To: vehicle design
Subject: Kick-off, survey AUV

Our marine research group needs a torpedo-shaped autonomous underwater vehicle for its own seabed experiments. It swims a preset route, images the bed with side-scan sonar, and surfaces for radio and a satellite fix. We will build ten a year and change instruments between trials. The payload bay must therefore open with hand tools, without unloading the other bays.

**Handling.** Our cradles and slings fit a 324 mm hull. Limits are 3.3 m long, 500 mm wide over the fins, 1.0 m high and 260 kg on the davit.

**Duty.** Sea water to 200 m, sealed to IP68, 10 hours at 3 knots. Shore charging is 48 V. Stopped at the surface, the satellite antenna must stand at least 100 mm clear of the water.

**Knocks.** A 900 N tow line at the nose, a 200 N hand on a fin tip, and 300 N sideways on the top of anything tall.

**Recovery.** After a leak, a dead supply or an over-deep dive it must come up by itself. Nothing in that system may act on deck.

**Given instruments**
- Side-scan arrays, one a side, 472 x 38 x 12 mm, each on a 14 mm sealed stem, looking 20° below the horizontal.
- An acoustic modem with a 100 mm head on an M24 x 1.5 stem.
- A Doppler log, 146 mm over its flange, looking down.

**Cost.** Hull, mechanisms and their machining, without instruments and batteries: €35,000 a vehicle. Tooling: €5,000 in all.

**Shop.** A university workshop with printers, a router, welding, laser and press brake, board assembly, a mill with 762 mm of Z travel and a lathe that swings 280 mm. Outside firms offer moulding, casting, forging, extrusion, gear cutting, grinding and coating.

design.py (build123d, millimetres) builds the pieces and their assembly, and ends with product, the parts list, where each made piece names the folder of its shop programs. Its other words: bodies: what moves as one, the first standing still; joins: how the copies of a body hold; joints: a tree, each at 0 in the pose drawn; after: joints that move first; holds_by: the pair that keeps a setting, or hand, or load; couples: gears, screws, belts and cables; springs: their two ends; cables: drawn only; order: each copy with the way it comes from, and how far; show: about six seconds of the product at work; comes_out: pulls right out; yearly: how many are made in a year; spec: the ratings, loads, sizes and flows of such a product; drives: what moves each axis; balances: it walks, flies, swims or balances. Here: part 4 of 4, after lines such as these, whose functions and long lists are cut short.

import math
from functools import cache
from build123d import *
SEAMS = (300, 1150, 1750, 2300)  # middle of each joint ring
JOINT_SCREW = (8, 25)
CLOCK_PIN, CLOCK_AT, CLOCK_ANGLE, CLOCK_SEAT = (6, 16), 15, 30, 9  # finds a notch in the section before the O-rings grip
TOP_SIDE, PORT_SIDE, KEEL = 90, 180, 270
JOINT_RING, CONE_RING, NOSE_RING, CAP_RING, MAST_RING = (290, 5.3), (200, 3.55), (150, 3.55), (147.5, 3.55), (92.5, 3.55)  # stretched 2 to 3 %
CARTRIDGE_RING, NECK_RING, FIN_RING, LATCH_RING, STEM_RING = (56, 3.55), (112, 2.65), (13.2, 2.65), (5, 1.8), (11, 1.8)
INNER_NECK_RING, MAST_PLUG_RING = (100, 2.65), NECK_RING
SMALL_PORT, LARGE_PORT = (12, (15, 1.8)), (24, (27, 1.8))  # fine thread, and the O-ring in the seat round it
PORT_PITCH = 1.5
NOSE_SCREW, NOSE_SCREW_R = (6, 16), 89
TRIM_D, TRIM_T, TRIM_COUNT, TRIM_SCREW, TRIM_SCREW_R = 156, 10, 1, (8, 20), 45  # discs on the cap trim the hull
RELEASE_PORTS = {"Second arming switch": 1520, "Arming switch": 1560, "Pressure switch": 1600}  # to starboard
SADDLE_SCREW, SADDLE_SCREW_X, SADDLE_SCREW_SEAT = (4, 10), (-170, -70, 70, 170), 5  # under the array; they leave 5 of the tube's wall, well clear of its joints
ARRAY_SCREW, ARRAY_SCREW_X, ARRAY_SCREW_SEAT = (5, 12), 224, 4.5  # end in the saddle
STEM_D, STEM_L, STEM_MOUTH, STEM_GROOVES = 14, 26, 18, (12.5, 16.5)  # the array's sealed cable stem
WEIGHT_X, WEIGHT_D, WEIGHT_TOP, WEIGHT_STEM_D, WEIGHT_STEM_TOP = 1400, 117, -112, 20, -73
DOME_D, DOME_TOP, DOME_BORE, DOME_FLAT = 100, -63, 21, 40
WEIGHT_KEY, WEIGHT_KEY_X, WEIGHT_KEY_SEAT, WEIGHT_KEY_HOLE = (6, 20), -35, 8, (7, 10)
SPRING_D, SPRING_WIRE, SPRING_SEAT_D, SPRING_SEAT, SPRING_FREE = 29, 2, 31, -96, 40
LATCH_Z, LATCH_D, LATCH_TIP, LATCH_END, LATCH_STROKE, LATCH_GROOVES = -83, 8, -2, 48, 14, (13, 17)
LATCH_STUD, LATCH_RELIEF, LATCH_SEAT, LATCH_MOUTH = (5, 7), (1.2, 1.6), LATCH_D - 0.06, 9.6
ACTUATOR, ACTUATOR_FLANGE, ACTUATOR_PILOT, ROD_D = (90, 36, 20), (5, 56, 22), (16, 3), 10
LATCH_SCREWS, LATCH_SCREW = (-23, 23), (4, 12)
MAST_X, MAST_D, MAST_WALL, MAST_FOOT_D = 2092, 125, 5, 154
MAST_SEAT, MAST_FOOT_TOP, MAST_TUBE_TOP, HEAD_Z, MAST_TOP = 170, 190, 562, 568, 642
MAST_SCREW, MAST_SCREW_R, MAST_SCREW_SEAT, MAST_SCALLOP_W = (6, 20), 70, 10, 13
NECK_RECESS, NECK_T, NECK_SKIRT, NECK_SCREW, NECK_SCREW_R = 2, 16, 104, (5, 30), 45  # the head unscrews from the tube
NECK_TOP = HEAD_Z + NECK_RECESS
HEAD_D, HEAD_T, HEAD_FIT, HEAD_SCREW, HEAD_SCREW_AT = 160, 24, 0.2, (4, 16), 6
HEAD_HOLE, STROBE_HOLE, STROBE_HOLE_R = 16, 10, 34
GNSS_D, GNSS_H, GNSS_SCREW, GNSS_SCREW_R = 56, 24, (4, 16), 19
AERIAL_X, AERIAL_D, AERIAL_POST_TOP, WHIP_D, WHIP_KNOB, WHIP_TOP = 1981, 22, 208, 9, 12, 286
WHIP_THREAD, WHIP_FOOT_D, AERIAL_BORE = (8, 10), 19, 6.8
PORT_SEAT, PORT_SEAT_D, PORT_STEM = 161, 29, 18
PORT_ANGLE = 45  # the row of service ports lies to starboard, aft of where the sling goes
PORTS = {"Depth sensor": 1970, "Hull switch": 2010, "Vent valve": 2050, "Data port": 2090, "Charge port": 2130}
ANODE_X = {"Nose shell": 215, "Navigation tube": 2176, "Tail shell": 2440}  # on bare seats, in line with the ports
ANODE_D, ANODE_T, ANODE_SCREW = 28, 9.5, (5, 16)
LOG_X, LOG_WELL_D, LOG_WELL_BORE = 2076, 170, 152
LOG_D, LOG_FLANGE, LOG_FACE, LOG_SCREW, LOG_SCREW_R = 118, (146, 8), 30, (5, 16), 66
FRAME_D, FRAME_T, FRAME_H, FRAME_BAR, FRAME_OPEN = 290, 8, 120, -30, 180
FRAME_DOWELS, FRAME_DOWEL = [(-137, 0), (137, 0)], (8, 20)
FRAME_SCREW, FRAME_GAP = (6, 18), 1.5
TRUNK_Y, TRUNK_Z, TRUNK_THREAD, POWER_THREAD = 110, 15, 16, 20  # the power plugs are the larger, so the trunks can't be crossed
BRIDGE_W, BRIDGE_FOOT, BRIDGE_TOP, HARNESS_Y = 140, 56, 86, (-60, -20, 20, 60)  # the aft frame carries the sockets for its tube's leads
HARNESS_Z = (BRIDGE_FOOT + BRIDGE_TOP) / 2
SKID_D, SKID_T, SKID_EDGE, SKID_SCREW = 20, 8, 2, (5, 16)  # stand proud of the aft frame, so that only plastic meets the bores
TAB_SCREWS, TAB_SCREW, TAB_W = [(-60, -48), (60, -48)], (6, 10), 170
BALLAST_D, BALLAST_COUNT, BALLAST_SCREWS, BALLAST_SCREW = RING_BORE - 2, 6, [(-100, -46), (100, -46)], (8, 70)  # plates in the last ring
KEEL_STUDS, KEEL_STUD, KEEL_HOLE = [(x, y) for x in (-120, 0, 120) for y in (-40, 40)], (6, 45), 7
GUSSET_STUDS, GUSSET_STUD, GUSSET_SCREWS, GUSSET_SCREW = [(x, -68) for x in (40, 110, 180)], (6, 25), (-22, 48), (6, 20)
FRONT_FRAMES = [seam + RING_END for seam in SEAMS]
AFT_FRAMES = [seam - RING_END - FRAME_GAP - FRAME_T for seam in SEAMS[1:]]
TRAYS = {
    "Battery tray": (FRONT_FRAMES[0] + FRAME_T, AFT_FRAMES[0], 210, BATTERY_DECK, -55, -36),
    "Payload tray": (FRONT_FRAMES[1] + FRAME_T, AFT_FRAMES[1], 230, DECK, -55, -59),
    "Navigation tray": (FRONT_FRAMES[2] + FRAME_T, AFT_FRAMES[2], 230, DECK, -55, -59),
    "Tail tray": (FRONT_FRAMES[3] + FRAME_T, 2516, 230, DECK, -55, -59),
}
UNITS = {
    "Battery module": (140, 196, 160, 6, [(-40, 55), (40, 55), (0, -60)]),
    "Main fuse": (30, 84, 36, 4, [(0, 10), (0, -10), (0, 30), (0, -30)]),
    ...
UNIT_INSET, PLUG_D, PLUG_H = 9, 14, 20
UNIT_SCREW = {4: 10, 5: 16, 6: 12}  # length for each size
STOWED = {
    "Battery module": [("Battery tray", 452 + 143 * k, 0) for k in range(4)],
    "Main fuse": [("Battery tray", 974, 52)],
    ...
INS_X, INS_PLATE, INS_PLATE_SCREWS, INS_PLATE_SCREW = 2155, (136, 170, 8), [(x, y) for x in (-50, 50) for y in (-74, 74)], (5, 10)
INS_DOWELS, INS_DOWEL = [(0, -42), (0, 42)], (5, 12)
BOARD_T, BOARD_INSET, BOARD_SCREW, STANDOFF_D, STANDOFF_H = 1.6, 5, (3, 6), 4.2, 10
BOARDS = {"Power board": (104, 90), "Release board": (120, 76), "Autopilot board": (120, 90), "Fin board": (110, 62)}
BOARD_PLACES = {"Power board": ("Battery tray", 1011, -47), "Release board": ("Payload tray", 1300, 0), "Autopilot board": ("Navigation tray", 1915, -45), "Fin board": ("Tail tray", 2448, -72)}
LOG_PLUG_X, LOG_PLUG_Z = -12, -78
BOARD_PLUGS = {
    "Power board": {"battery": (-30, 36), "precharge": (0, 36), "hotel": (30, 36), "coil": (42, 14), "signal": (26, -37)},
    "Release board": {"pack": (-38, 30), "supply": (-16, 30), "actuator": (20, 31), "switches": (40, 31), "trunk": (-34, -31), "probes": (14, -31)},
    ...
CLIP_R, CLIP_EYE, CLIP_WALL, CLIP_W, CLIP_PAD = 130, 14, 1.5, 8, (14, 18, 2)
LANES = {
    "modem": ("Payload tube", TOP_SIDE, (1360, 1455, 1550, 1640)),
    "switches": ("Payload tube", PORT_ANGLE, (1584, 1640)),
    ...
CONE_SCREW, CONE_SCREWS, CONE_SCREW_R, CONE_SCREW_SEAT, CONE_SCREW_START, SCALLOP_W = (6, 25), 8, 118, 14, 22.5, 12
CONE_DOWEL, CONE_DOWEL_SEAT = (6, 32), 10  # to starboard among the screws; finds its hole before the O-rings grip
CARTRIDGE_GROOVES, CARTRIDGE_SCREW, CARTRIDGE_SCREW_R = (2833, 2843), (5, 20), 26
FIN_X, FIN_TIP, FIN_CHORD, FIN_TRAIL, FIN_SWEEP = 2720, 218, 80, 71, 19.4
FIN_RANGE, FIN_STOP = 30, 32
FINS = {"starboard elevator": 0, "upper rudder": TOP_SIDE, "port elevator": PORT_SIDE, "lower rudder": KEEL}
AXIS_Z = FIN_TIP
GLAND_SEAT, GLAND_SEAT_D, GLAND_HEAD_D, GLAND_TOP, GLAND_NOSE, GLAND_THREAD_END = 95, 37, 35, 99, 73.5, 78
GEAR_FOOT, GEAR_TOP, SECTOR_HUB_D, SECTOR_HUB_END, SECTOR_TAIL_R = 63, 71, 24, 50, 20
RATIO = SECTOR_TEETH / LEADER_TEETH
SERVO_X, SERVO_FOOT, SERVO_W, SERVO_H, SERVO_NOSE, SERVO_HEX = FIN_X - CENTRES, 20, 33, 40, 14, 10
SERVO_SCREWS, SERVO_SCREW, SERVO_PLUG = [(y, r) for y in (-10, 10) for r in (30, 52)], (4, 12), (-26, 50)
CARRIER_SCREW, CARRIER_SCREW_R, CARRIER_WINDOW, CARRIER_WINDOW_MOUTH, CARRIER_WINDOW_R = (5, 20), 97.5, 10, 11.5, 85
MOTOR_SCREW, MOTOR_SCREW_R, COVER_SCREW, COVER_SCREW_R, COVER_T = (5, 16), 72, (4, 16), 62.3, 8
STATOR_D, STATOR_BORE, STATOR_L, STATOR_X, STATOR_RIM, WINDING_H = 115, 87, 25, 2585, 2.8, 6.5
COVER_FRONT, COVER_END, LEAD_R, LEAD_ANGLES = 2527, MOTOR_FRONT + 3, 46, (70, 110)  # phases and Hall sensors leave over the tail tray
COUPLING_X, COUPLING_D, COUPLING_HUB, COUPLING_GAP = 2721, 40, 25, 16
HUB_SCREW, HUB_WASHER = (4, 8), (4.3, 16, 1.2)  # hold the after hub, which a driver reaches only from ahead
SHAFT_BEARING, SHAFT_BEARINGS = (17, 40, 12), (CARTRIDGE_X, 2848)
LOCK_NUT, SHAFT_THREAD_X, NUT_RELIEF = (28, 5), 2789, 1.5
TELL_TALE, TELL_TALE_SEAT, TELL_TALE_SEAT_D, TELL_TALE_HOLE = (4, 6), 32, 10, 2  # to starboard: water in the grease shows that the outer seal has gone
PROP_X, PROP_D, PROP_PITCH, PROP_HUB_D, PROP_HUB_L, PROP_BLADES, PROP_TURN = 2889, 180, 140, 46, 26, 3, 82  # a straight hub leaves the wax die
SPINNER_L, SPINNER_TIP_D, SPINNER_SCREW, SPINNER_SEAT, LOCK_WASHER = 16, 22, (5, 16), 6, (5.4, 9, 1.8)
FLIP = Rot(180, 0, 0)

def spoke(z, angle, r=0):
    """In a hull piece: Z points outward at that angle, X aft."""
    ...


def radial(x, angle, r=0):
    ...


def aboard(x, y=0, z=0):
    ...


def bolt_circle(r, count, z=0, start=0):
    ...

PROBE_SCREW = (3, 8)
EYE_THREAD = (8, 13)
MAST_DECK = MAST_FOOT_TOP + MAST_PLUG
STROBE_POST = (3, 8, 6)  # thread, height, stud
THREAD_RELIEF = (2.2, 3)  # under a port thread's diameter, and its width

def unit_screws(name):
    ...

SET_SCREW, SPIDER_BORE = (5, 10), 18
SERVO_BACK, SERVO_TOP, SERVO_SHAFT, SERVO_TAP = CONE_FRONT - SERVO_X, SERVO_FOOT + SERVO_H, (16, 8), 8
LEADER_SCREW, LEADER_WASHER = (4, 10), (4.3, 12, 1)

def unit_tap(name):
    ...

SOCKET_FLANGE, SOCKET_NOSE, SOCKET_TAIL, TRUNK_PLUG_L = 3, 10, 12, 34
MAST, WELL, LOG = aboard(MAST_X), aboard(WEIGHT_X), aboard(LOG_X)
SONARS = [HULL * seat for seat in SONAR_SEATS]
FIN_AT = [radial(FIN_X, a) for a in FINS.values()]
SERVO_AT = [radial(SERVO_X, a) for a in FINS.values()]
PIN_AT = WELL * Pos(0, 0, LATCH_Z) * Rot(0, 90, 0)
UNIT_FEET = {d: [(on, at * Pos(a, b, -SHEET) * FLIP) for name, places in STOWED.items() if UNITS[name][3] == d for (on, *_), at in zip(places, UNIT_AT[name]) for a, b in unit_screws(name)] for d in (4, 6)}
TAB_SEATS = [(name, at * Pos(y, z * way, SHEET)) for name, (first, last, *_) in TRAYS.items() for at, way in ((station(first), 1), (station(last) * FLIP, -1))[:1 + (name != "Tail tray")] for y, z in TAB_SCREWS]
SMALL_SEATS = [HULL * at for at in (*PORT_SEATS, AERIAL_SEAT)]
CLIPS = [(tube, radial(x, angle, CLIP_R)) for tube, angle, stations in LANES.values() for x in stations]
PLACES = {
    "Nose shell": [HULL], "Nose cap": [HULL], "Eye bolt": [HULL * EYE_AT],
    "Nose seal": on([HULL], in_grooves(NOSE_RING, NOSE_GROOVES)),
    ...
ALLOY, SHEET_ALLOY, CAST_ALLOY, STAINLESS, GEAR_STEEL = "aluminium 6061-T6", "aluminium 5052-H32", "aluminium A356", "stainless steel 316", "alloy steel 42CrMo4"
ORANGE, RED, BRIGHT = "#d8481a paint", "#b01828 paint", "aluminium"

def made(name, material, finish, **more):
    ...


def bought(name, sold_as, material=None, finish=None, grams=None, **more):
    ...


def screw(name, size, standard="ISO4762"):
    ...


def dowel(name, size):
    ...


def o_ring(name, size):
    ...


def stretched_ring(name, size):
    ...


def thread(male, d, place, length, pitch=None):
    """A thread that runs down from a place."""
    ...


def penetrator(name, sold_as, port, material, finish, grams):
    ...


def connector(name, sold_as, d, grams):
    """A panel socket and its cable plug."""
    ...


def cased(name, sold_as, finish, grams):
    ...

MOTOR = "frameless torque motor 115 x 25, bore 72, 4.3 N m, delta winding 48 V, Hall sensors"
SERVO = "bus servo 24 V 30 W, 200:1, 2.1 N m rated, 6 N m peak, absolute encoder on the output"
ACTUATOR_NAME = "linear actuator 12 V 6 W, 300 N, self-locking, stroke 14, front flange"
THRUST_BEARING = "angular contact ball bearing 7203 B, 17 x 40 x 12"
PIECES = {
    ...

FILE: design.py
    **made("Power board", "FR4", "green plastic"), **made("Release board", "FR4", "green plastic"), **made("Autopilot board", "FR4", "green plastic"), **made("Fin board", "FR4", "green plastic"),
    **made("Strobe board", "FR4", "white plastic"), **made("Leak probe", "FR4", "green plastic"),
    **made("Fin", ALLOY, ORANGE), **made("Bare fin", ALLOY, BRIGHT, folder="fin"), **made("Fin shaft", STAINLESS, "stainless steel"), **made("Fin bush", "acetal (POM)", "white plastic"),
    **made("Fin gland", ALLOY, "dark grey aluminium", threads=[thread(True, LARGE_PORT[0], Pos(0, 0, GLAND_SEAT - THREAD_RELIEF[1]), GLAND_SEAT - THREAD_RELIEF[1] - GLAND_THREAD_END, PORT_PITCH)]),
    **made("Sector gear", GEAR_STEEL, "blackened steel"), **made("Leader gear", GEAR_STEEL, "blackened steel"), **made("Servo carrier", ALLOY, BRIGHT),
    **made("Motor housing", ALLOY, BRIGHT), **made("Motor cover", ALLOY, BRIGHT), **made("Rotor hub", ALLOY, BRIGHT), **made("Motor shaft", GEAR_STEEL, "blackened steel"),
    **made("End cone", ALLOY, BRIGHT), **made("Outer spacer", STAINLESS, "stainless steel"), **made("Inner spacer", STAINLESS, "stainless steel"), **made("Seal spacer", STAINLESS, "stainless steel"),
    **made("Propeller shaft", STAINLESS, "stainless steel"), **made("Propeller", STAINLESS, "stainless steel"), **made("Spinner", STAINLESS, "stainless steel"),

    **bought("Battery module", "lithium-ion module 48 V 35 Ah, 13S7P of 21700 cells, with BMS, protection, thermistors and an enable input", "lithium-ion cells in a PC-ABS case", "blue plastic", 8500,
             threads=[thread(False, 6, Pos(x, y, 0) * FLIP, unit_tap("Battery module")) for x, y in unit_screws("Battery module")]),
    **cased("Main fuse", "covered fuse block 58 V with three ways, 40 A, 20 A and 7.5 A", "black plastic", 120),
    **cased("Charge diode", "ideal-diode module 60 V 30 A, 1 W loss", "black paint", 80),
    **cased("Contactor", "sealed contactor 48 V 100 A, coil 12 V 3 W", "black plastic", 380),
    **cased("Converter", "DC-DC converter, 48 V in, 12 V and 24 V out, 200 W, with input fuse and enable input", "dark grey paint", 330),
    **cased("Sonar transceiver", "side-scan sonar transceiver 450 and 900 kHz, 24 V 12 W", "grey paint", 1300),
    **cased("Payload computer", "embedded GPU computer with 1 TB store, Ethernet, CAN and two serial ports, 12 V 30 W", "black paint", 1100),
    **cased("Ethernet switch", "Ethernet switch, 4 ports, 12 V 2 W", "grey paint", 160),
    **cased("Reserve pack", "lithium iron phosphate back-up pack 12.8 V 1.8 Ah, with BMS, protection, thermistor and a built-in charger for 24 V in", "yellow paint", 320),
    **cased("Inertial unit", "fibre-optic inertial navigation unit, 24 V 12 W, with a locating hole and slot", "blue paint", 1900),
    **cased("Radio and GNSS", "UHF and Wi-Fi radio modem with GNSS receiver, serial and Ethernet, 12 V 5 W", "grey paint", 280),
    **cased("Motor drive", "brushless motor drive 48 V, 30 A rated, 75 A peak, CAN, separate 24 V logic supply", "black paint", 420),
    **bought("Sonar array", "side-scan sonar array 450 and 900 kHz, 150 m a side", "piezoceramic potted in polyurethane", "black plastic", 520),
    **bought("Velocity log", "Doppler velocity log 600 kHz, four beams, 24 V 4 W", "aluminium", "black plastic", 1300),
    **penetrator("Acoustic modem", "acoustic modem head 24 V 20 W, stem M24 x 1.5", LARGE_PORT, "piezoceramic potted in polyurethane", "black plastic", 950),
    **penetrator("Locating beacon", "acoustic locating beacon with its own cells for 30 days, stem M24 x 1.5", LARGE_PORT, "piezoceramic potted in polyurethane", "black plastic", 290),
    **penetrator("Charge port", "subsea bulkhead connector 48 V 20 A with blanking cap, M12 x 1.5", SMALL_PORT, STAINLESS, "stainless steel", 60),
    **penetrator("Data port", "subsea Ethernet bulkhead connector with blanking cap, M12 x 1.5", SMALL_PORT, STAINLESS, "stainless steel", 55),
    **penetrator("Hull switch", "subsea rotary switch for off, stop and run, three poles 24 V 2 A, M12 x 1.5", SMALL_PORT, STAINLESS, "stainless steel", 60),
    **penetrator("Vent valve", "vacuum port and relief valve with cap, M12 x 1.5", SMALL_PORT, STAINLESS, "stainless steel", 45),
    **penetrator("Depth sensor", "pressure sensor 30 bar, 3.3 V, M12 x 1.5", SMALL_PORT, STAINLESS, "stainless steel", 45),
    **penetrator("Pressure switch", "pressure switch, closes at 22 bar, 24 V 0.5 A, M12 x 1.5", SMALL_PORT, STAINLESS, "stainless steel", 50),
    **penetrator("Arming switch", "absolute pressure switch, closes at 1.3 bar, bears 30 bar, 24 V 2 A, M12 x 1.5", SMALL_PORT, STAINLESS, "stainless steel", 50),
    **penetrator("Second arming switch", "absolute pressure switch, closes at 1.3 bar, bears 30 bar, 24 V 2 A, M12 x 1.5", SMALL_PORT, STAINLESS, "stainless steel", 50),
    **bought("Whip aerial", "flexible Wi-Fi whip aerial, wire coil in soft polyurethane, with potted M8 foot", "brass and spring wire in soft polyurethane", "black rubber", 25, threads=[thread(True, WHIP_THREAD[0], Pos(), WHIP_THREAD[1])]),
    **bought("GNSS antenna", "active GNSS antenna 5 V 0.1 W, combined with a UHF element", "ASA", "white plastic", 80, threads=[thread(False, GNSS_SCREW[0], at * FLIP, 8) for at in bolt_circle(GNSS_SCREW_R, 3)]),
    **connector("Power", "keyed, six poles, 40 A", POWER_THREAD, (45, 55)), **connector("Trunk", "keyed, 26 signal poles", TRUNK_THREAD, (28, 35)),
    **connector("Harness", "20 A, signal or coaxial insert, in one of four key positions", TRUNK_THREAD, (28, 35)),
    **bought("Power gland", "cable gland M20 x 1.5, cable 7 to 13 mm, nylon, IP68", "PA6", "light grey plastic", 13, threads=[thread(True, POWER_THREAD, Pos(), FRAME_T, PORT_PITCH)]),
    **bought("Cable gland", f"GLAND M{TRUNK_THREAD}", "PA6", "light grey plastic"), **bought("Mast gland", f"GLAND M{TRUNK_THREAD}", "PA6", "light grey plastic"),
    **bought("Cable clip", f"stand-off cable clip for bonding, nylon, with a snap gate, bundles to {CLIP_EYE}", "PA6", "white plastic", 1.5),
    **bought("Fin servo", SERVO, "aluminium", "black paint", 175, threads=[thread(False, SERVO_SCREW[0], Pos(SERVO_BACK, y, r) * Rot(0, -90, 0), SERVO_TAP) for y, r in SERVO_SCREWS]),
    **bought("Servo output", SERVO, "steel", "steel", 20, threads=[thread(False, LEADER_SCREW[0], Pos(0, 0, GEAR_TOP - 0.3), LEADER_SCREW[1] + 0.7)]),
    **bought("Latch actuator", ACTUATOR_NAME, "aluminium", "black paint", 120),
    **bought("Latch rod", ACTUATOR_NAME, "stainless steel", "stainless steel", 25, threads=[thread(False, LATCH_STUD[0], FLIP, LATCH_STUD[1] + 2)]),
    **bought("Motor stack", MOTOR, "laminated silicon steel", "steel", 549), **bought("Motor windings", MOTOR, "copper, potted", "copper", 370),
    **bought("Motor leads", MOTOR, "copper wire in ptfe, glass-epoxy board", "green", 6), **bought("Motor rotor", MOTOR, "steel ring with neodymium magnets", "nickel", 367),
    **bought("Motor bearing inner", "BEARING 6004"), **bought("Motor bearing outer", "BEARING 6004"),
    **bought("Shaft bearing inner", THRUST_BEARING, "bearing steel", "steel", 20), **bought("Shaft bearing outer", THRUST_BEARING, "bearing steel", "steel", 45),
    **bought("Shaft seal", "high-pressure rotary shaft seal 20 x 35 x 7, 25 bar, FKM", "rubber FKM", "black rubber", 10),
    **bought("Outer shaft seal", "high-pressure rotary shaft seal 20 x 40 x 7, 25 bar, FKM", "rubber FKM", "black rubber", 13),
    **bought("Tell-tale screw", "self-sealing button screw M4 x 6 with an O-ring in its head, stainless A4", STAINLESS, "stainless steel", 1, threads=[thread(True, TELL_TALE[0], Pos(), TELL_TALE[1])]),
    **bought("Lock nut", "self-locking bearing nut KM3, M17 x 1", "steel", "steel", 13, threads=[thread(False, SHAFT_BEARING[0], FLIP, LOCK_NUT[1], 1)]),
    **bought("Coupling hub", "jaw coupling hub size 19, bore 14 with keyway", "aluminium", BRIGHT, 85, threads=[thread(False, SET_SCREW[0], spoke(COUPLING_HUB / 2, 0, COUPLING_D / 2), 10.7)]),
    **bought("Coupling spider", "jaw coupling spider size 19, 98 Shore A, 17 N m", "TPU", "red rubber", 10),
    **bought("Shaft key", "parallel key DIN6885 A 5 x 5 x 16, stainless", STAINLESS, "stainless steel", 3), **bought("Rotor key", "parallel key DIN6885 A 8 x 7 x 20, steel C45", "steel C45", "steel", 8),
    **bought("Eye bolt", "eye bolt DIN580 M8, 140 kg, stainless A4", STAINLESS, "stainless steel", 47, threads=[thread(True, EYE_THREAD[0], Pos(), EYE_THREAD[1])]),
    **bought("Keel strap", "stainless band clamp 5 x 1 with buckle", STAINLESS, "dark grey steel", 44),
    **bought("Bearing shim", "laminated peel shim 34 x 40 x 0.5, leaves of 0.05", "stainless steel 304", "stainless steel", 1.3),
    **bought("Gusset stud", f"STUD M{GUSSET_STUD[0]}x{GUSSET_STUD[1]}"), **bought("Gusset nut", f"ISO7040 M{GUSSET_STUD[0]}"),
    **bought("Keel stud", f"STUD M{KEEL_STUD[0]}x{KEEL_STUD[1]}"), **bought("Keel nut", f"ISO7040 M{KEEL_STUD[0]}"),
    **bought("Lock washer", "wedge-locking washer pair M5, 5.4 x 9 x 1.8", STAINLESS, "stainless steel", 0.6),
    **bought("Wave washer", "wave spring washer for bearing 6004, 41.6 x 35 x 0.5, 75 N", "spring steel", "steel", 1.6, flexible=True),
    **bought("Rotor circlip", "shaft circlip DIN 471 25 x 1.2, groove 23.9 x 1.3", "spring steel", "blackened steel", 1.8, flexible=True),
    **bought("Hub washer", "penny washer M4, 16 x 1.2", STAINLESS, "stainless steel", 1.8),
    **bought("Fin pin", "slotted spring pin ISO 8752 4 x 16, heavy duty, stainless A4", STAINLESS, "stainless steel", 1),
    **bought("Sector pin", "slotted spring pin ISO 8752 5 x 24, heavy duty, 17.54 kN", "spring steel", "blackened steel", 2.2),
    **bought("Stop pin", "hardened dowel pin 5 m6 x 20, steel, ISO 8734", "hardened steel, 60 HRC", "steel", 3),
    **bought("Anode", "zinc disc anode 28", "zinc", "zinc", 35),
    **bought("Thrust washer", "PTFE shim washer 12 x 20 x 0.5", "PTFE", "white plastic", 0.2), **bought("Leader washer", "large washer ISO7093 M4, 12 x 1", STAINLESS, "stainless steel", 0.8),
    **bought("Standoff", f"STANDOFF M3x{STANDOFF_H}"),
    **bought("Strobe post", "nickel-plated board post M3, 8 high", "brass", "nickel", 1.7,
             threads=[thread(True, STROBE_POST[0], Pos(), STROBE_POST[2]), thread(False, STROBE_POST[0], Pos(0, 0, STROBE_POST[1]), STROBE_POST[2])]),

    **stretched_ring("Joint seal", JOINT_RING), **stretched_ring("Nose seal", NOSE_RING), **stretched_ring("Cap seal", CAP_RING), **stretched_ring("Cone seal", CONE_RING),
    **stretched_ring("Mast seal", MAST_RING), **stretched_ring("Mast tube seal", MAST_PLUG_RING), **stretched_ring("Log seal", CARTRIDGE_RING), **stretched_ring("End cone seal", CARTRIDGE_RING),
    **o_ring("Neck seal", NECK_RING), **o_ring("Inner neck seal", INNER_NECK_RING), **o_ring("Fin seal", FIN_RING), **o_ring("Latch seal", LATCH_RING), **o_ring("Stem seal", STEM_RING),
    **o_ring("Small port seal", SMALL_PORT[1]), **o_ring("Large port seal", LARGE_PORT[1]), **o_ring("Whip seal", STEM_RING),
    **screw("Joint screw", JOINT_SCREW, "ISO10642"), **screw("Nose screw", NOSE_SCREW, "ISO10642"), **screw("Cap screw", HEAD_SCREW, "ISO7380"), **screw("Anode screw", ANODE_SCREW, "ISO10642"),
    **screw("Trim screw", TRIM_SCREW), **screw("Ballast screw", BALLAST_SCREW), **screw("Array screw", ARRAY_SCREW), **screw("Latch screw", LATCH_SCREW), **screw("Mast screw", MAST_SCREW), **screw("Antenna screw", GNSS_SCREW),
    **screw("Log screw", LOG_SCREW), **screw("Frame screw", FRAME_SCREW), **screw("Tab screw", TAB_SCREW), **screw("Unit screw", (4, UNIT_SCREW[4])), **screw("Battery screw", (6, UNIT_SCREW[6])),
    **screw("Inertial screw", (5, UNIT_SCREW[5])), **screw("Plate screw", INS_PLATE_SCREW), **screw("Board screw", BOARD_SCREW), **screw("Probe screw", PROBE_SCREW), **screw("Cone screw", CONE_SCREW),
    **screw("Carrier screw", CARRIER_SCREW), **screw("Servo screw", SERVO_SCREW), **screw("Leader screw", LEADER_SCREW), **screw("Motor screw", MOTOR_SCREW), **screw("Cover screw", COVER_SCREW),

    **screw("End cone screw", CARTRIDGE_SCREW), **screw("Spinner screw", SPINNER_SCREW), **screw("Hub screw", HUB_SCREW), **screw("Set screw", SET_SCREW, "ISO4026"),
    **screw("Neck screw", NECK_SCREW), **screw("Skid screw", SKID_SCREW), **screw("Gusset screw", GUSSET_SCREW), **screw("Saddle screw", SADDLE_SCREW),
    **dowel("Frame dowel", FRAME_DOWEL), **dowel("Inertial dowel", INS_DOWEL), **dowel("Clock pin", CLOCK_PIN), **dowel("Cone dowel", CONE_DOWEL), **dowel("Weight key", WEIGHT_KEY),
}


# ---------------------------------------------------------------- order of assembly
def every(*names):
    return [f"{name}-{k + 1}" for name in names for k in range(len(PLACES[name]))]


def nth(k, size=1):
    """The numbers of the k-th set of so many copies, counted from 0."""
    return range(k * size + 1, (k + 1) * size + 1)


def pointing(place, way=(0, 0, 1)):
    return [round(v, 6) + 0.0 for v in (place * Pos(way)).position - place.position]


def put(name, numbers=None, way=(0, 0, 1), travel=40, along_with=()):
    """Steps for those copies; each comes from that way of its own frame, and those that come alike share a step."""
    steps = {}
    for k in numbers or nth(0, len(PLACES[name])):
        steps.setdefault(tuple(pointing(PLACES[name][k - 1], way)), []).extend(f"{n}-{k}" for n in (name, *along_with))
    return [{"put": some, "from": list(source), "travel": travel} for source, some in steps.items()]


def stack(name, way=(0, 0, 1)):
    return [step for k in nth(0, len(PLACES[name])) for step in put(name, [k], way, 50)]


def group(name, steps, source, travel):
    return [{"group": name, "steps": steps}, {"put": [f"@{name}"], "from": source, "travel": travel}]


BACK, AFT, AHEAD, ABOVE, BELOW = (0, 0, -1), [1, 0, 0], [-1, 0, 0], [0, 0, 1], [0, 0, -1]
FIN_NAMES = ["Fin-1", "Fin-2", "Fin-3", "Bare fin-1"]


def anode(name):
    k = list(ANODE_X).index(name) + 1
    return put("Anode", [k]) + put("Anode screw", [k])


def clips(tube):
    """Each goes in at the tube's after end and is pressed outward onto its glue."""
    lanes = {}
    for k, (inside, at) in enumerate(CLIPS, 1):
        if inside == tube:
            lanes.setdefault(tuple(pointing(at, (0, 0, -25))), []).append(f"Cable clip-{k}")
    return [{"put": some, "path": [list(inward), [420, 0, 0]]} for inward, some in lanes.items()]


def loaded_tray(k):
    name = list(TRAYS)[k]
    here = lambda rows: [n + 1 for n, row in enumerate(rows) if row[0] == name]
    boards = [(n, board) for n, board in enumerate(BOARD_PLACES) if BOARD_PLACES[board][0] == name]
    steps = put(name) + [step for n, _ in boards for step in put("Standoff", nth(n, 4), BACK, 12)] + put("Tray frame", [k + 1], BACK)
    if k < len(AFT_FRAMES):
        frame = put("Aft frame", [k + 1]) + put("Frame dowel", nth(k, 2)) + put("Power gland", [k + 1], travel=10) + put("Cable gland", [k + 1], travel=10) + put("Skid", nth(k, 4)) + put("Skid screw", nth(k, 4))
        steps += group(f"aft frame {k + 1}", frame + (put("Harness socket", nth(k - 1, len(HARNESS_Y))) if k else []), AFT, 40)
    steps += put("Tab screw", here(TAB_SEATS), travel=12)
    if k:
        steps += put("Power socket", [k]) + put("Trunk socket", [k])
    if name == "Battery tray":
        steps += put("Gusset stud", way=BACK, travel=30) + put("Gusset", [1], BACK) + put("Gusset", [2]) + put("Gusset screw") + put("Gusset nut")
        steps += put("Keel stud", way=BACK, travel=50) + stack("Keel ballast") + put("Keel nut")
    if name == "Tail tray":
        steps += stack("Ballast plate", BACK) + put("Ballast screw", travel=90)
    steps += [step for unit, places in STOWED.items() if here(places) for step in put(unit, here(places), travel=70)]
    steps += put("Unit screw", here(UNIT_FEET[4])) + (put("Battery screw") if k == 0 else [])
    steps += [step for n, board in boards for step in put(board) + put("Board screw", nth(n, 4))]
    if name == "Navigation tray":
        steps += group("inertial unit", put("Inertial plate") + put("Inertial dowel") + put("Inertial unit") + put("Inertial screw"), ABOVE, 40) + put("Plate screw")
    return steps


def bay(k):
    """A joint ring with the tray behind it goes into the section ahead; the trunks are then plugged through the ring."""
    seals = [step for n, way in ((1, (0, 0, 1)), (3, (0, 0, 1)), (2, BACK), (4, BACK)) for step in put("Joint seal", [4 * k + n], way)]
    steps = put("Joint ring", [k + 1]) + put("Clock pin", nth(k, 2)) + seals + put("Leak probe", [k + 1]) + put("Probe screw", nth(k, 2)) + group(f"tray {k + 1}", loaded_tray(k), AFT, 70) + put("Frame screw", nth(k, 4), travel=20)
    plugs = [{"put": [f"{name}-{k}"], "path": [[-15, 0, 0], [0, -side * 70, 55], [130, 0, 0], [0, 0, 120]]} for name, side in (("Power plug", 1), ("Trunk plug", -1)) if k]
    return group(f"bay {k + 1}", steps, AFT, 70) + put("Joint screw", nth(2 * k, 6)) + plugs


def section(k, name, steps, length):
    """A section slides over its tray and onto the ring's greased seals; its leads are then plugged in at its open end."""
    plugs = put("Harness plug", nth(k - 1, len(HARNESS_Y)), travel=20) if 0 < k < len(AFT_FRAMES) else []
    return group(name, steps, AFT, length) + put("Joint screw", nth(2 * k + 1, 6)) + plugs


def fin_drive(k):
    n, out = k + 1, pointing(FIN_AT[k])
    gland = put("Fin gland", [n]) + put("Fin seal", [2 * n - 1], BACK) + put("Fin seal", [2 * n]) + put("Fin bush", nth(k, 2))
    return (put("Large port seal", [n + 2]) + group(f"gland {n}", gland, out, 50) + put("Sector gear", [n], (-1, 0, 0), 130) + put("Thrust washer", [n], (-1, 0, 0), 130)
            + put("Fin shaft", [n], travel=80) + put("Sector pin", [n], BACK, 120))


def servo(k):
    n = k + 1
    return group(f"servo {n}", put("Fin servo", [n], along_with=["Servo output"]) + put("Leader gear", [n]) + put("Leader washer", [n]) + put("Leader screw", [n]), AFT, 20)


HEAD_STEPS = (
    put("Nose shell") + put("Eye bolt")
    + group("nose cap", put("Nose cap") + put("Nose seal") + stack("Trim weight") + put("Trim screw", travel=60), AHEAD, 100) + put("Nose screw"))
LATCH_STEPS = put("Latch actuator") + put("Latch pin", way=BACK) + put("Latch seal", way=BACK)
LATCH_STEPS[0]["put"].append("Latch rod-1")
PAYLOAD_STEPS = (
    put("Payload tube") + put("Modem boss", travel=50) + put("Weight well", way=BACK, travel=110) + put("Ejector spring", way=BACK, travel=80) + group("weight", put("Drop weight") + put("Weight key"), BELOW, 100)
    + group("latch", LATCH_STEPS, AFT, 400) + put("Latch screw", travel=320) + put("Large port seal", [1, 2]) + put("Acoustic modem") + put("Locating beacon")
    + put("Small port seal", [len(SMALL_SEATS) + k for k in nth(0, len(RELEASE_PORTS))]) + [step for name in RELEASE_PORTS for step in put(name)] + put("Sonar saddle") + put("Saddle screw")
    + [step for k in range(2) for step in group(f"sonar {k + 1}", put("Sonar array", [k + 1]) + put("Stem seal", nth(k, 2), BACK), pointing(SONARS[k]), 40)] + put("Array screw") + clips("Payload tube"))
MAST_STEPS = (
    put("Mast foot") + put("Mast gland") + put("Mast seal", way=BACK) + put("Mast tube seal", [1, 2]) + put("Mast tube", travel=50)
    + group("mast neck", put("Mast neck") + put("Mast tube seal", [3, 4], BACK), ABOVE, 50))
MAST_HEAD_STEPS = (
    put("Neck seal") + put("Inner neck seal") + group("mast head", put("Mast head") + put("GNSS antenna") + put("Antenna screw") + put("Cap seal"), ABOVE, 40) + put("Neck screw")
    + put("Strobe post") + put("Strobe board") + put("Board screw", nth(len(BOARDS), 4)) + put("Mast cap", travel=60) + put("Cap screw"))
NAVIGATION_STEPS = (
    put("Navigation tube") + put("Mast boss", travel=50) + put("Log well", way=BACK, travel=80) + group("log", put("Velocity log") + put("Log seal"), BELOW, 110) + put("Log screw", travel=60)
    + put("Small port seal", nth(0, len(SMALL_SEATS))) + [step for name in PORTS for step in put(name)] + put("Aerial post") + put("Whip seal") + put("Whip aerial") + anode("Navigation tube")
    + group("mast", MAST_STEPS, ABOVE, 40) + put("Mast screw", travel=420) + MAST_HEAD_STEPS + clips("Navigation tube"))
SPINDLE_STEPS = (
    put("Propeller shaft") + put("Shaft bearing inner", [2], BACK, 110, ["Shaft bearing outer"]) + put("Inner spacer", way=BACK, travel=100) + put("Outer spacer", way=BACK, travel=100)
    + put("Shaft bearing inner", [1], BACK, 60, ["Shaft bearing outer"]) + put("Lock nut", way=BACK, travel=50) + put("Shaft key", [2]))
SHAFT_STEPS = (
    put("End cone") + put("Shaft seal") + put("Seal spacer") + put("Outer shaft seal") + put("Bearing shim", way=BACK, travel=70)
    + put("End cone seal", way=BACK, travel=90) + group("spindle", SPINDLE_STEPS, AHEAD, 130) + put("Tell-tale screw"))
ROTOR_STEPS = (
    put("Motor shaft") + put("Rotor key") + put("Rotor hub", way=BACK, travel=70) + put("Rotor circlip", way=BACK) + put("Motor rotor", way=BACK, travel=70)
    + put("Motor bearing inner", [1], BACK, 20, ["Motor bearing outer"]) + put("Motor bearing inner", [2], travel=160, along_with=["Motor bearing outer"]))
MOTOR_STEPS = (
    put("Motor housing") + put("Motor stack", travel=60, along_with=["Motor windings", "Motor leads"]) + group("rotor", ROTOR_STEPS, AHEAD, 220)
    + group("motor cover", put("Motor cover") + put("Wave washer") + put("Cable gland", [len(AFT_FRAMES) + 1, len(AFT_FRAMES) + 2]), AHEAD, 40) + put("Cover screw"))
CORE_STEPS = (
    put("Servo carrier") + [step for k in range(len(FINS)) for step in servo(k)] + put("Servo screw") + group("motor", MOTOR_STEPS, AHEAD, 150) + put("Motor screw", travel=20)
    + put("Shaft key", [1]) + put("Coupling hub", [1]) + put("Set screw") + put("Coupling spider"))
CONE_STEPS = (
    put("Tail cone") + put("Cone dowel") + put("Stop pin", way=BACK, travel=140) + group("shaft", SHAFT_STEPS, AFT, 110) + put("End cone screw", travel=190)
    + put("Coupling hub", [2], travel=180) + put("Hub washer", travel=160) + put("Hub screw", travel=160) + [step for k in range(len(FINS)) for step in fin_drive(k)]
    + group("core", CORE_STEPS, AHEAD, 160) + put("Carrier screw") + put("Cone seal", way=BACK, travel=130) + put("Shaft key", [3]) + put("Propeller") + put("Spinner") + put("Lock washer") + put("Spinner screw"))
# The tail's leads are plugged while the shell stands off, with the tray in the open
TAIL_STEPS = put("Tail shell") + anode("Tail shell") + group("tail cone", CONE_STEPS, AFT, 140) + put("Cone screw", travel=60)
ORDER = (
    HEAD_STEPS + bay(0) + section(0, "battery section", put("Battery tube") + put("Battery tube aft"), 850) + bay(1) + section(1, "payload section", PAYLOAD_STEPS, 600)
    + bay(2) + section(2, "navigation section", NAVIGATION_STEPS, 550) + bay(3) + section(3, "tail section", TAIL_STEPS, 300)
    + put("Fin", travel=60) + put("Bare fin", travel=60) + put("Fin pin")
    + [{"put": ["Keel plate-1"], "from": BELOW, "travel": 20}, {"put": ["Keel strap-1"], "from": AHEAD, "travel": 850}] + anode("Nose shell"))


# ---------------------------------------------------------------- cables
TRUNK_D, BREAKOUT_X = {1: 13, -1: 9}, 965  # power to starboard, signals to port
ROOF_LANE, FLOOR_LANE = 116, -80  # from its last clip a tube's own lead passes the aft frame here
COIL_TOP, COIL_FOOT, COIL_TURNS = 510, 330, 2  # the service loops in the mast


def cable(d, *corners, finish="black rubber"):
    """A cable along straight runs between corners, bent to four diameters where there is room."""
    points = [Vector(c) for c in corners]
    ways = [(b - a).normalized() for a, b in zip(points, points[1:])]
    through = [(points[0], ways[0])]
    for k in range(1, len(points) - 1):
        room = min((points[k] - points[k - 1]).length / (1 + (k > 1)), (points[k + 1] - points[k]).length / (1 + (k < len(points) - 2)))
        back = min(4 * d * math.tan(math.radians(ways[k - 1].get_angle(ways[k])) / 2), room)
        through += [(points[k] - ways[k - 1] * back, ways[k - 1]), (points[k] + ways[k] * back, ways[k])]
    through.append((points[-1], ways[-1]))
    kept = [row for row, before in zip(through, [None, *through]) if not before or (row[0] - before[0]).length > 0.5]
    return {"d": d, "finish": finish, "through": [["hull", [round(v, 2) for v in p], [round(v, 4) for v in way]] for p, way in kept]}


def spot(x, y, z):
    return aboard(x, y, z).position


def unit_plug(name, k, copy=1):
    return (PLACES[name][copy - 1] * Pos(*UNITS[name][4][k], UNITS[name][2] + PLUG_H)).position


def board_plug(name, plug, copy=1):
    return (PLACES[name][copy - 1] * Pos(*BOARD_PLUGS[name][plug], BOARD_T + (4.3 if name == "Leak probe" else 7))).position


def rise(point, z):
    """From an upright plug to a lane at that height."""
    return [point, Vector(point.X, point.Y, AXIS_Z + z)]


def arch(d, a, b, z, *via, **finish):
    return cable(d, *rise(a, z), *via, *rise(b, z)[::-1], **finish)


def trunk_in(k, side):
    """The back of the socket in the frame behind joint k, and the run that leaves it; side 1 is power, -1 signals."""
    return [spot(FRONT_FRAMES[k] + x, side * TRUNK_Y, TRUNK_Z) for x in (SOCKET_TAIL, SOCKET_TAIL + 30)]


def trunk_out(k, side):
    """From the aft frame's gland once round inside the ring, so that the joint can be drawn apart, and to the plug at joint k."""
    front, back, outer, inner = SEAMS[k] - 58, SEAMS[k] + 22, side * TRUNK_Y, side * (TRUNK_Y - 80)
    return [spot(front, outer, TRUNK_Z), spot(back, outer, TRUNK_Z + 25), spot(back, inner, TRUNK_Z + 25), spot(front, inner, TRUNK_Z), spot(front, outer, TRUNK_Z),
            spot(FRONT_FRAMES[k] - SOCKET_FLANGE - TRUNK_PLUG_L, outer, TRUNK_Z)]


def trunk(start, k, side, **finish):
    return cable(TRUNK_D[side], start, *trunk_out(k, side), **finish)


def branch(d, k, side, plug, z, **finish):
    start, bend = trunk_in(k, side)
    return cable(d, start, bend, Vector(bend.X, bend.Y, AXIS_Z + z), *rise(plug, z)[::-1], **finish)


def feed(d, plug, side, z=78, **finish):
    """From a plug on the battery tray to where the trunk's cores part."""
    x, y = BREAKOUT_X - 35, side * TRUNK_Y
    return cable(d, *rise(plug, z), spot(x, y, z), spot(x, y, TRUNK_Z), spot(BREAKOUT_X, y, TRUNK_Z), **finish)


def tube_lead(d, k, n, *run, under=False, **finish):
    """Along the tube's roof or floor, past aft frame k, and from behind into its n-th socket."""
    y, back = HARNESS_Y[n], AFT_FRAMES[k] + FRAME_T + SOCKET_FLANGE + TRUNK_PLUG_L
    turn, climb = back + 24, AFT_FRAMES[k] + 30
    lane = [spot(climb, y, FLOOR_LANE), spot(climb, y, 26), spot(turn, y, 26)] if under else [spot(turn, 0.3 * y, ROOF_LANE)]
    return cable(d, *run, *lane, spot(turn, y, HARNESS_Z), spot(back, y, HARNESS_Z), **finish)


def tray_lead(d, k, n, z, *end, **finish):
    """Forward from the n-th socket of aft frame k, and on at that height."""
    x, y = AFT_FRAMES[k] + FRAME_T - SOCKET_TAIL, HARNESS_Y[n]
    return cable(d, spot(x, y, HARNESS_Z), spot(x - 20, y, HARNESS_Z), spot(x - 60, y, z), *end, **finish)


def tray_plug(d, k, n, z, plug, **finish):
    return tray_lead(d, k, n, z, *rise(plug, z)[::-1], **finish)


def stem_run(name, copy=1, length=PORT_STEM, more=25):
    return [(PLACES[name][copy - 1] * Pos(0, 0, -z)).position for z in (length, length + more)]


def clipped(lane, aft_of=0, across=0, out=0, ahead=0):
    """Through those of a lane's clips that lie aft of a station, so far off the middle of their eyes."""
    _, angle, stations = LANES[lane]
    first = min(x for x in stations if x > aft_of)
    return [(radial(x, angle, CLIP_R) * Pos(0, across, out)).position for x in (first - ahead, stations[-1] + CLIP_PAD[0])]


def port_lead(d, k, n, name, lane, across, out, *via, **finish):
    run = stem_run(name, more=max(3 * d, PORT_SEAT - PORT_STEM - CLIP_R - out))
    return tube_lead(d, k, n, *run, *clipped(lane, run[0].X, across, out), *via, **finish)


def sonar_lead(k):
    y = HARNESS_Y[1]
    return tube_lead(5, 1, 1, *stem_run("Sonar array", k + 1, STEM_L, 16), *clipped(f"sonar {k + 1}"), spot(AFT_FRAMES[1] - 5, y + (70, -45)[k], FLOOR_LANE - 15), under=True)


def mast_lead(d, n, y, r, *top):
    """Coiled in the mast, so that the head lifts well clear before it is unplugged; the gland in the foot takes the pull."""
    count = 8 * COIL_TURNS
    coil = [(MAST * Rot(0, 0, 45 * k) * Pos(r, 0, COIL_TOP + (COIL_FOOT - COIL_TOP) * k / count)).position for k in range(count + 1)]
    down = [spot(MAST_X, y, z) for z in (MAST_DECK + 50, ROOF_LANE + 4)]
    return tube_lead(d, 2, n, *top, *coil, *down, spot(MAST_X + MAST_FOOT_D / 2, y, ROOF_LANE + 4), *clipped("mast", 0, y, -3, CLIP_W), spot(AFT_FRAMES[2] + 15, y, ROOF_LANE))


def probe_lead(k, *end):
    start = board_plug("Leak probe", "signal", k + 1)
    return cable(3, start, start + Vector(16, 0, 0), *[radial(start.X + 16 + 4 * n, KEEL - 15 * n, 144).position for n in range(1, 7)], *end)


SLACK_X = 2385  # the tail's leads loop forward to here, and so reach their plugs while the tail stands 200 off


def servo_lead(k):
    start, window = SERVO_AT[k] * Pos(SERVO_PLUG[0], SERVO_W / 2 + 8, SERVO_PLUG[1]), list(FINS.values())[k] - 45
    round_motor = [radial(2585 - 8 * n, a, 96 + 5 * k).position for n, a in enumerate({-45: (-60, -100, -140, 180), 45: (60, 100, 135), 135: (), 225: (210, 170)}[window])]
    plug = board_plug("Fin board", f"servo {k + 1}")
    return cable(4, start.position, (start * Pos(0, 13, 0)).position, radial(start.position.X, window, CARRIER_WINDOW_R).position, radial(2594, window, CARRIER_WINDOW_R).position,
                 *round_motor, spot(2520, -75, 80 + 5 * k), spot(SLACK_X, -85, 80 + 5 * k), Vector(SLACK_X, plug.Y, AXIS_Z + 36 + 5 * k), *rise(plug, 36 + 5 * k)[::-1])


def motor_lead(d, angle, k, **finish):
    start, bend, plug = *(radial(x, angle, LEAD_R).position for x in (STATOR_X - STATOR_L - WINDING_H - 3, 2480)), unit_plug("Motor drive", k)
    return cable(d, start, bend, spot(2450, start.Y, 125), spot(SLACK_X, start.Y, 125), Vector(SLACK_X, plug.Y, AXIS_Z + 85), *rise(plug, 85)[::-1], **finish)


POWER = {"finish": "red rubber"}
DATA = {"finish": "blue rubber"}
# Rails; each cable holds its return core as well, in ETFE, and the hull carries no current
#   48 V battery, 140 Ah: four modules in parallel -> fuse block; the hull switch's second pole enables the modules
#   48 V drive, 40 A:     40 A fuse -> contactor -> power trunk -> motor drive -> tail converter, which has a fuse at its input; 2 x 6 mm2 throughout
#                         the drive draws 25 A at most and gives the phases 26 A rated, 73 A peak
#   48 V charge, 16 A:    charge port -> ideal diode, which keeps the port's pins dead -> its own core in the power trunk -> 20 A fuse; 2.5 mm2
#   48 V board, 7.5 A:    7.5 A fuse -> power board; 1 mm2
#   48 V hotel, 4 A:      power board's fuse -> power trunk -> payload and navigation converters; 1 mm2
#   24 V fins, 8 A:       tail converter -> fin board -> four servos, 1.8 A each at the most, and the motor drive's logic
#   24 V and 12 V, 200 W: section converters -> sonar, acoustic modem, computer, switch, inertial unit, autopilot board, and through its fuses log (1 A), radio and strobe (2 A)
#                         the enable inputs of these two converters are strapped to the return in their plugs, so they run whenever the hotel rail is live
#   12 V coils, 0.3 A:    power board -> hull switch -> contactor and precharge relay; the switch or a lost heartbeat opens both, and so cuts propeller and fins
#   24 V top-up, 0.5 A:   payload converter -> fuse on the release board -> the reserve pack's charger, whenever the vehicle is on
#   12 V release, 0.5 A:  reserve pack -> release board, which the hull switch's third pole turns on, and which holds itself on under water -> two arming switches in series -> relay -> latch actuator
#   12 V reserve, 0.7 A:  release board -> signal trunk -> diode on the autopilot board -> radio, GNSS and strobe; off until the main supply or the heartbeat fails,
#                         and off again at a third of the pack's 23 Wh if the weight is still in; the locating beacon has its own cells
# The release board pulls the latch on water at any of the four probes, 10 s without heartbeat or main supply, the pressure switch, its timer, or an order on CAN.
# Both arming switches close 3 m down and lie in series in the pulling current itself, so neither a fault ahead of them nor one stuck closed can drop the weight on deck or under the crane.
# The release board reads the contact of each: a hand pump on one at a time tests the switches, and on both it tests the latch.
# Precharge feeds only the inputs' capacitors: the power board reads stop loop and drive rail, closes the contactor at 90 %, and then enables the tail converter.
# Signals: two Ethernet links, CAN, stop loop, enables, the leak probes' cores and the autopilot's heartbeat to power and release boards share the port trunk.
# CAN is terminated on the power board and on the fin board, and at no other unit.
# The payload computer is the gateway: Ethernet to sonar, Wi-Fi and data port, CAN to the autopilot, serial to modem and beacon. Hall sensors go to the motor drive,
# servo encoders to the fin board, log, inertial unit, depth sensor and radio to the autopilot board.
# The mast's antenna serves at sea, the whip on deck. Heat leaves by trays, rings and hull to the sea; the motor drive loses 40 W at most.
# A tray is wired on the bench. A tube's leads are laid in its clips, their ends held out over its after rim until it is home, and then plugged into the aft frame.
# Where several leads share a plug, they are spliced in one harness behind it
CABLES = [
    *[arch(10, unit_plug("Battery module", 1, k), unit_plug("Battery module", 0, k + 1), 120, **POWER) for k in (1, 2, 3)],
    *[arch(4, unit_plug("Battery module", 2, k), unit_plug("Battery module", 2, k + 1), 106, **DATA) for k in (1, 2, 3)],
    cable(10, *rise(unit_plug("Battery module", 1, 4), 120), spot(986, 58, 120), spot(986, 60, 40), *rise(unit_plug("Main fuse", 0), 0)[::-1], **POWER),
    arch(10, unit_plug("Main fuse", 1), unit_plug("Contactor", 0), 30, **POWER),
    arch(5, unit_plug("Main fuse", 3), board_plug("Power board", "battery"), -10, **POWER),
    arch(4, board_plug("Power board", "precharge"), unit_plug("Contactor", 1), 12, **POWER),
    arch(4, board_plug("Power board", "coil"), unit_plug("Contactor", 2), 8),
    feed(10, unit_plug("Contactor", 1), 1, **POWER),
    feed(7, unit_plug("Main fuse", 2), 1, **POWER),
    feed(5, board_plug("Power board", "hotel"), 1, **POWER),
    feed(5, board_plug("Power board", "signal"), -1, **DATA),
    feed(4, unit_plug("Battery module", 2, 4), -1, 101, **DATA),
    probe_lead(0, spot(440, -124, TRUNK_Z), spot(BREAKOUT_X - 60, -124, TRUNK_Z), spot(BREAKOUT_X, -TRUNK_Y, TRUNK_Z)),
    *[probe_lead(k, spot(FRONT_FRAMES[k] + 75, -132, TRUNK_Z), spot(FRONT_FRAMES[k] + 75, -TRUNK_Y, TRUNK_Z), trunk_in(k, -1)[0]) for k in (2, 3)],
    *[trunk(start, k + 1, side, **finish) for side, finish in ((1, POWER), (-1, DATA))
      for k, start in enumerate([spot(BREAKOUT_X, side * TRUNK_Y, TRUNK_Z), trunk_in(1, side)[0], trunk_in(2, side)[0]])],
    # payload tray
    *[branch(5, k, 1, unit_plug("Converter", 0, k), 60, **POWER) for k in (1, 2)],
    *[branch(5, 1, -1, unit_plug("Ethernet switch", k), z, **DATA) for k, z in ((0, 55), (4, 62))],
    *[branch(5, 1, -1, board_plug("Release board", plug), z, **DATA) for plug, z in (("trunk", 70), ("probes", 76))],
    branch(4, 1, -1, unit_plug("Payload computer", 2), 86, **DATA),
    arch(4, unit_plug("Converter", 1), unit_plug("Ethernet switch", 3), 60, **POWER),
    arch(4, unit_plug("Converter", 1), board_plug("Release board", "supply"), 44, **POWER),
    arch(5, unit_plug("Reserve pack", 0), board_plug("Release board", "pack"), 52, **POWER),
    arch(5, unit_plug("Converter", 1), unit_plug("Sonar transceiver", 2), 72, **POWER),
    arch(5, unit_plug("Converter", 1), unit_plug("Payload computer", 0), 92, **POWER),
    arch(5, unit_plug("Ethernet switch", 2), unit_plug("Sonar transceiver", 3), 72, **DATA),
    arch(5, unit_plug("Ethernet switch", 1), unit_plug("Payload computer", 1), 92, **DATA),
    tray_plug(4, 1, 0, 100, unit_plug("Converter", 1), **POWER),
    tray_plug(4, 1, 0, 88, unit_plug("Payload computer", 3), **DATA),
    *[tray_plug(5, 1, 1, 98, unit_plug("Sonar transceiver", k)) for k in (0, 1)],
    tray_plug(4, 1, 2, 82, board_plug("Release board", "actuator")),
    tray_plug(4, 1, 3, 78, board_plug("Release board", "switches")),
    probe_lead(1, spot(1290, -128, 45), spot(1290, -90, 80), *rise(board_plug("Release board", "probes"), 80)[::-1]),
    # payload tube
    tube_lead(5, 1, 0, *rise(stem_run("Acoustic modem")[0], CLIP_R), *clipped("modem"), spot(AFT_FRAMES[1], -8, ROOF_LANE)),
    tube_lead(4, 1, 0, *rise(stem_run("Locating beacon")[0], ROOF_LANE)),
    sonar_lead(0), sonar_lead(1),
    tube_lead(4, 1, 2, spot(WEIGHT_X + DOME_FLAT + ACTUATOR[0] + 10, 0, LATCH_Z), spot(1555, 0, LATCH_Z), *clipped("latch", ahead=16), under=True),
    port_lead(3, 1, 3, "Second arming switch", "switches", -4, -3), port_lead(3, 1, 3, "Arming switch", "switches", 3.5, 0), port_lead(3, 1, 3, "Pressure switch", "switches", -1, 0),
    # navigation tray
    arch(5, unit_plug("Converter", 1, 2), board_plug("Autopilot board", "supply"), 45, **POWER),
    arch(5, unit_plug("Converter", 1, 2), unit_plug("Inertial unit", 0), 100, **POWER),
    branch(5, 2, -1, board_plug("Autopilot board", "trunk"), 60, **DATA),
    branch(5, 2, -1, unit_plug("Radio and GNSS", 1), 66, **DATA),
    arch(4, board_plug("Autopilot board", "inertial"), unit_plug("Inertial unit", 0), 92, **DATA),
    arch(4, board_plug("Autopilot board", "radio"), unit_plug("Radio and GNSS", 0), 50, **DATA),
    tray_plug(3, 2, 0, 86, unit_plug("Radio and GNSS", 2)),
    tray_plug(5, 2, 0, 92, unit_plug("Radio and GNSS", 3)),
    *[tray_plug(d, 2, 1, z, board_plug("Autopilot board", plug), **DATA) for d, z, plug in ((5, 88, "log"), (3, 82, "strobe"), (3, 78, "depth"))],
    tray_plug(3, 2, 2, 74, board_plug("Autopilot board", "switch")),
    tray_lead(5, 2, 2, 80, spot(1900, -60, 80), spot(1880, -TRUNK_Y, 64), *trunk_in(2, -1)[::-1], **DATA),
    tray_plug(7, 2, 3, 72, unit_plug("Charge diode", 0), **POWER),
    branch(7, 2, 1, unit_plug("Charge diode", 1), 72, **POWER),
    # navigation tube and mast
    tube_lead(3, 2, 0, *rise(stem_run("Whip aerial", length=WHIP_THREAD[1])[0], CLIP_R), radial(AERIAL_X + 8, TOP_SIDE + PORT_ANGLE / 2, CLIP_R).position, *clipped("whip", ahead=20)),
    mast_lead(5, 0, -1.6, 44, spot(MAST_X, 0, HEAD_Z + HEAD_T - 10), spot(MAST_X, 0, NECK_TOP - 25)),
    mast_lead(3, 1, 2.7, STROBE_HOLE_R, *rise(board_plug("Strobe board", "supply"), 618), spot(MAST_X + STROBE_HOLE_R, 0, 618)),
    tube_lead(5, 2, 1, spot(LOG_X + LOG_PLUG_X + PLUG_H, 0, LOG_PLUG_Z), spot(2168, 0, LOG_PLUG_Z), *clipped("log", out=-3, ahead=14), under=True, **DATA),
    port_lead(3, 2, 1, "Depth sensor", "ports", -4.8, 0.5), port_lead(4, 2, 2, "Hull switch", "ports", 4, 1),
    port_lead(4, 2, 2, "Data port", "ports", -0.5, 3, **DATA), port_lead(6, 2, 3, "Charge port", "ports", 0, -3, spot(2255, 25, ROOF_LANE), **POWER),
    # tail
    cable(10, trunk_in(3, 1)[0], spot(2475, TRUNK_Y, TRUNK_Z), spot(2475, TRUNK_Y - 8, 78), *rise(unit_plug("Motor drive", 0), 78)[::-1], **POWER),
    arch(10, unit_plug("Motor drive", 0), unit_plug("Converter", 0, 3), 68, **POWER),
    branch(3, 3, -1, unit_plug("Converter", 0, 3), 62, **DATA),
    branch(5, 3, -1, board_plug("Fin board", "trunk"), 55, **DATA),
    arch(5, unit_plug("Converter", 1, 3), board_plug("Fin board", "supply"), 45, **POWER),
    arch(4, unit_plug("Converter", 1, 3), unit_plug("Motor drive", 1), 48, **POWER),
    arch(4, board_plug("Fin board", "drive"), unit_plug("Motor drive", 1), 52, **DATA),
    motor_lead(9, LEAD_ANGLES[0], 2, **POWER), motor_lead(5, LEAD_ANGLES[1], 3),
    *[servo_lead(k) for k in range(len(FINS))],
]

FIN_TORQUE, FIN_PEAK, FIN_SPEED = 5, 14, 46  # torque and speed: the servo's rated 2.1 N m and 155 degrees a second, through 60:18, less 1.7 N m lost in gears, seals and collar at 200 m
NUMBERED_FINS = list(enumerate(FINS, 1))


def steer(rudder, elevator):
    """Both rudders to one side and both elevators one way; opposite fins turn about opposite radii."""
    return {"upper rudder": rudder, "lower rudder": -rudder, "starboard elevator": elevator, "port elevator": -elevator}


product = {
    "name": "Survey AUV, 324 mm",
    "yearly": 10,
    "pieces": PIECES,
    "bodies": {
        "hull": ["Nose shell-1"],
        "propeller": every("Propeller", "Spinner", "Lock washer", "Spinner screw", "Propeller shaft", "Shaft key", "Shaft bearing inner", "Inner spacer", "Lock nut", "Coupling hub", "Coupling spider", "Set screw",
                           "Hub washer", "Hub screw", "Motor shaft", "Rotor hub", "Rotor key", "Rotor circlip", "Motor rotor", "Motor bearing inner"),
        **{fin: [FIN_NAMES[n - 1], f"Fin shaft-{n}", f"Sector gear-{n}", f"Sector pin-{n}", f"Fin pin-{2 * n - 1}", f"Fin pin-{2 * n}"] for n, fin in NUMBERED_FINS},
        **{f"{fin} servo": [f"{name}-{n}" for name in ("Servo output", "Leader gear", "Leader washer", "Leader screw")] for n, fin in NUMBERED_FINS},
        "latch": every("Latch pin", "Latch rod", "Latch seal"),
        "drop weight": every("Drop weight", "Weight key"),
    },

    # Screws, glands and the latch pin's stud go in with thread locker, which also keeps the sea out of the blind holes, those of the clear cap with PTFE paste; no join names either
    "joins": [
        *[[f"{boss}-1", f"{tube}-1", "weld"] for boss, tube in (("Modem boss", "Payload tube"), ("Weight well", "Payload tube"), ("Mast boss", "Navigation tube"), ("Log well", "Navigation tube"))],  # TIG all round, outside and in
        ["Battery tube aft-1", "Battery tube-1", "weld"],  # through the lip onto the spigot, in a jig that picks up both notches; dressed flush
        *[[f"Cable clip-{k}", f"{tube}-1", "glue"] for k, (tube, _) in enumerate(CLIPS, 1)],
        ["Mast tube-1", "Mast foot-1", "glue"], ["Mast tube-1", "Mast neck-1", "glue"], ["Motor stack-1", "Motor housing-1", "glue"], ["Motor rotor-1", "Rotor hub-1", "glue"],
        ["Keel strap-1", "Battery tube-1", "clamp"], ["Keel strap-1", "Battery tube aft-1", "clamp"], ["Keel strap-1", "Keel plate-1", "clamp"],
        ["Rotor hub-1", "Motor shaft-1", "press"], ["Rotor circlip-1", "Motor shaft-1", "snap"],
        *[[f"Motor bearing inner-{n}", "Motor shaft-1", "press"] for n in (1, 2)],
        *[[f"Shaft bearing inner-{n}", "Propeller shaft-1", "press"] for n in (1, 2)],
        *[[seal, "End cone-1", "press"] for seal in every("Shaft seal", "Outer shaft seal")],
        *[[f"Fin bush-{n}", f"Fin gland-{(n + 1) // 2}", "press"] for n in nth(0, 8)],
        *[[f"Fin pin-{n}", f"Fin shaft-{(n + 1) // 2}", "press"] for n in nth(0, 8)],
        *[[f"Sector pin-{n}", f"Fin shaft-{n}", "press"] for n in nth(0, 4)],
        *[[pin, "Tail cone-1", "press"] for pin in every("Stop pin")],
        *[[f"Frame dowel-{n}", f"Aft frame-{(n + 1) // 2}", "press"] for n in nth(0, 6)],
        *[[f"Clock pin-{n}", f"Joint ring-{(n + 1) // 2}", "press"] for n in nth(0, 8)],
        ["Cone dowel-1", "Tail cone-1", "press"], ["Weight key-1", "Drop weight-1", "press"],
        *[[stud, "Battery tray-1", "press"] for stud in every("Gusset stud", "Keel stud")],
        *[[pin, "Inertial plate-1", "press"] for pin in every("Inertial dowel")],
        *[[f"Standoff-{n}", f"{place[0]}-1", "press"] for k, place in enumerate(BOARD_PLACES.values()) for n in nth(k, 4)],
    ],
    "joints": [
        {"name": "propeller", "type": "hinge", "on": "hull", "moves": "propeller", "at": list(spot(PROP_X, 0, 0)), "axis": AFT},
        *[{"name": fin, "type": "hinge", "on": "hull", "moves": fin, "at": list(radial(FIN_X, a, GLAND_SEAT).position), "axis": pointing(radial(FIN_X, a)), "range": [-FIN_RANGE, FIN_RANGE]} for fin, a in FINS.items()],
        *[{"name": f"{fin} servo", "type": "hinge", "on": "hull", "moves": f"{fin} servo", "at": list(radial(SERVO_X, a, SERVO_TOP).position), "axis": pointing(radial(SERVO_X, a))} for fin, a in FINS.items()],
        {"name": "latch", "type": "slide", "on": "hull", "moves": "latch", "at": list(PIN_AT.position), "axis": AFT, "range": [0, LATCH_STROKE]},
        {"name": "drop", "type": "slide", "on": "hull", "moves": "drop weight", "at": list(spot(WEIGHT_X, 0, WEIGHT_TOP)), "axis": [0, 0, -1], "range": [0, 45], "after": {"latch": LATCH_STROKE},
         "comes_out": True, "holds_by": ["Latch pin-1", "Drop weight-1"]},
    ],
    "couples": [{"follows": f"{fin} servo", "drive": fin, "ratio": -RATIO, "between": [f"Leader gear-{n}", f"Sector gear-{n}"]} for n, fin in NUMBERED_FINS],
    "springs": [{"copy": "Ejector spring-1", "from": ["hull", list(spot(WEIGHT_X, 0, SPRING_SEAT))], "to": ["drop weight", list(spot(WEIGHT_X, 0, WEIGHT_TOP))]}],
    "drives": [
        {"joint": "propeller", "by": ["Motor stack-1", "Motor rotor-1"], "rated": 4.3, "peak": 12, "speed": 10800},  # 3 knots take 1300 rpm and 2.7 N m; the rated torque gives 3.8 knots
        *[{"joint": fin, "by": [f"Fin servo-{n}", f"Servo output-{n}"], "rated": FIN_TORQUE, "peak": FIN_PEAK, "speed": FIN_SPEED} for n, fin in NUMBERED_FINS],
        {"joint": "latch", "by": ["Latch actuator-1", "Latch rod-1"], "rated": 300, "peak": 300, "speed": 5},
    ],
    "balances": True,
    "cables": CABLES,
    "order": ORDER,
    "show": [
        {"move": {"propeller": -720, **steer(0, 25)}, "seconds": 1.35, "steady": True},
        {"move": {"propeller": -1440, **steer(FIN_RANGE, 0)}, "seconds": 1.35, "steady": True},
        {"move": {"propeller": -2160, **steer(-FIN_RANGE, 0)}, "seconds": 1.35, "steady": True},
        {"move": {"propeller": -2880, **steer(0, -FIN_RANGE)}, "seconds": 1.35, "steady": True},
        {"move": {"propeller": -3240, **steer(0, 0), "latch": LATCH_STROKE}, "seconds": 0.8},
        {"move": {"drop": 45}, "seconds": 0.5},
    ],
    # At 3 knots the drive takes 445 W against 100 N of drag, over half of it the mast's, and all else 95 W.
    # The sea's 20 bar at 200 m press from outside, and so are not among the loads
    "spec": {"size": [2942, 2 * FIN_TIP, FIN_TIP + MAST_TOP], "grams": 230000, "volts": 48, "watts": 540, "ip": 68, "run_hours": 10,
             "loads": [{"on": "Eye bolt-1", "newtons": 900, "way": AHEAD},  # a tow line
                       {"on": "Fin-2", "newtons": 200, "way": [0, 1, 0], "at": list(spot(FIN_X, 0, FIN_TIP))},  # a hand on a fin's tip
                       {"on": "Mast cap-1", "newtons": 300, "way": [0, 1, 0]}]},  # and on the mast
}
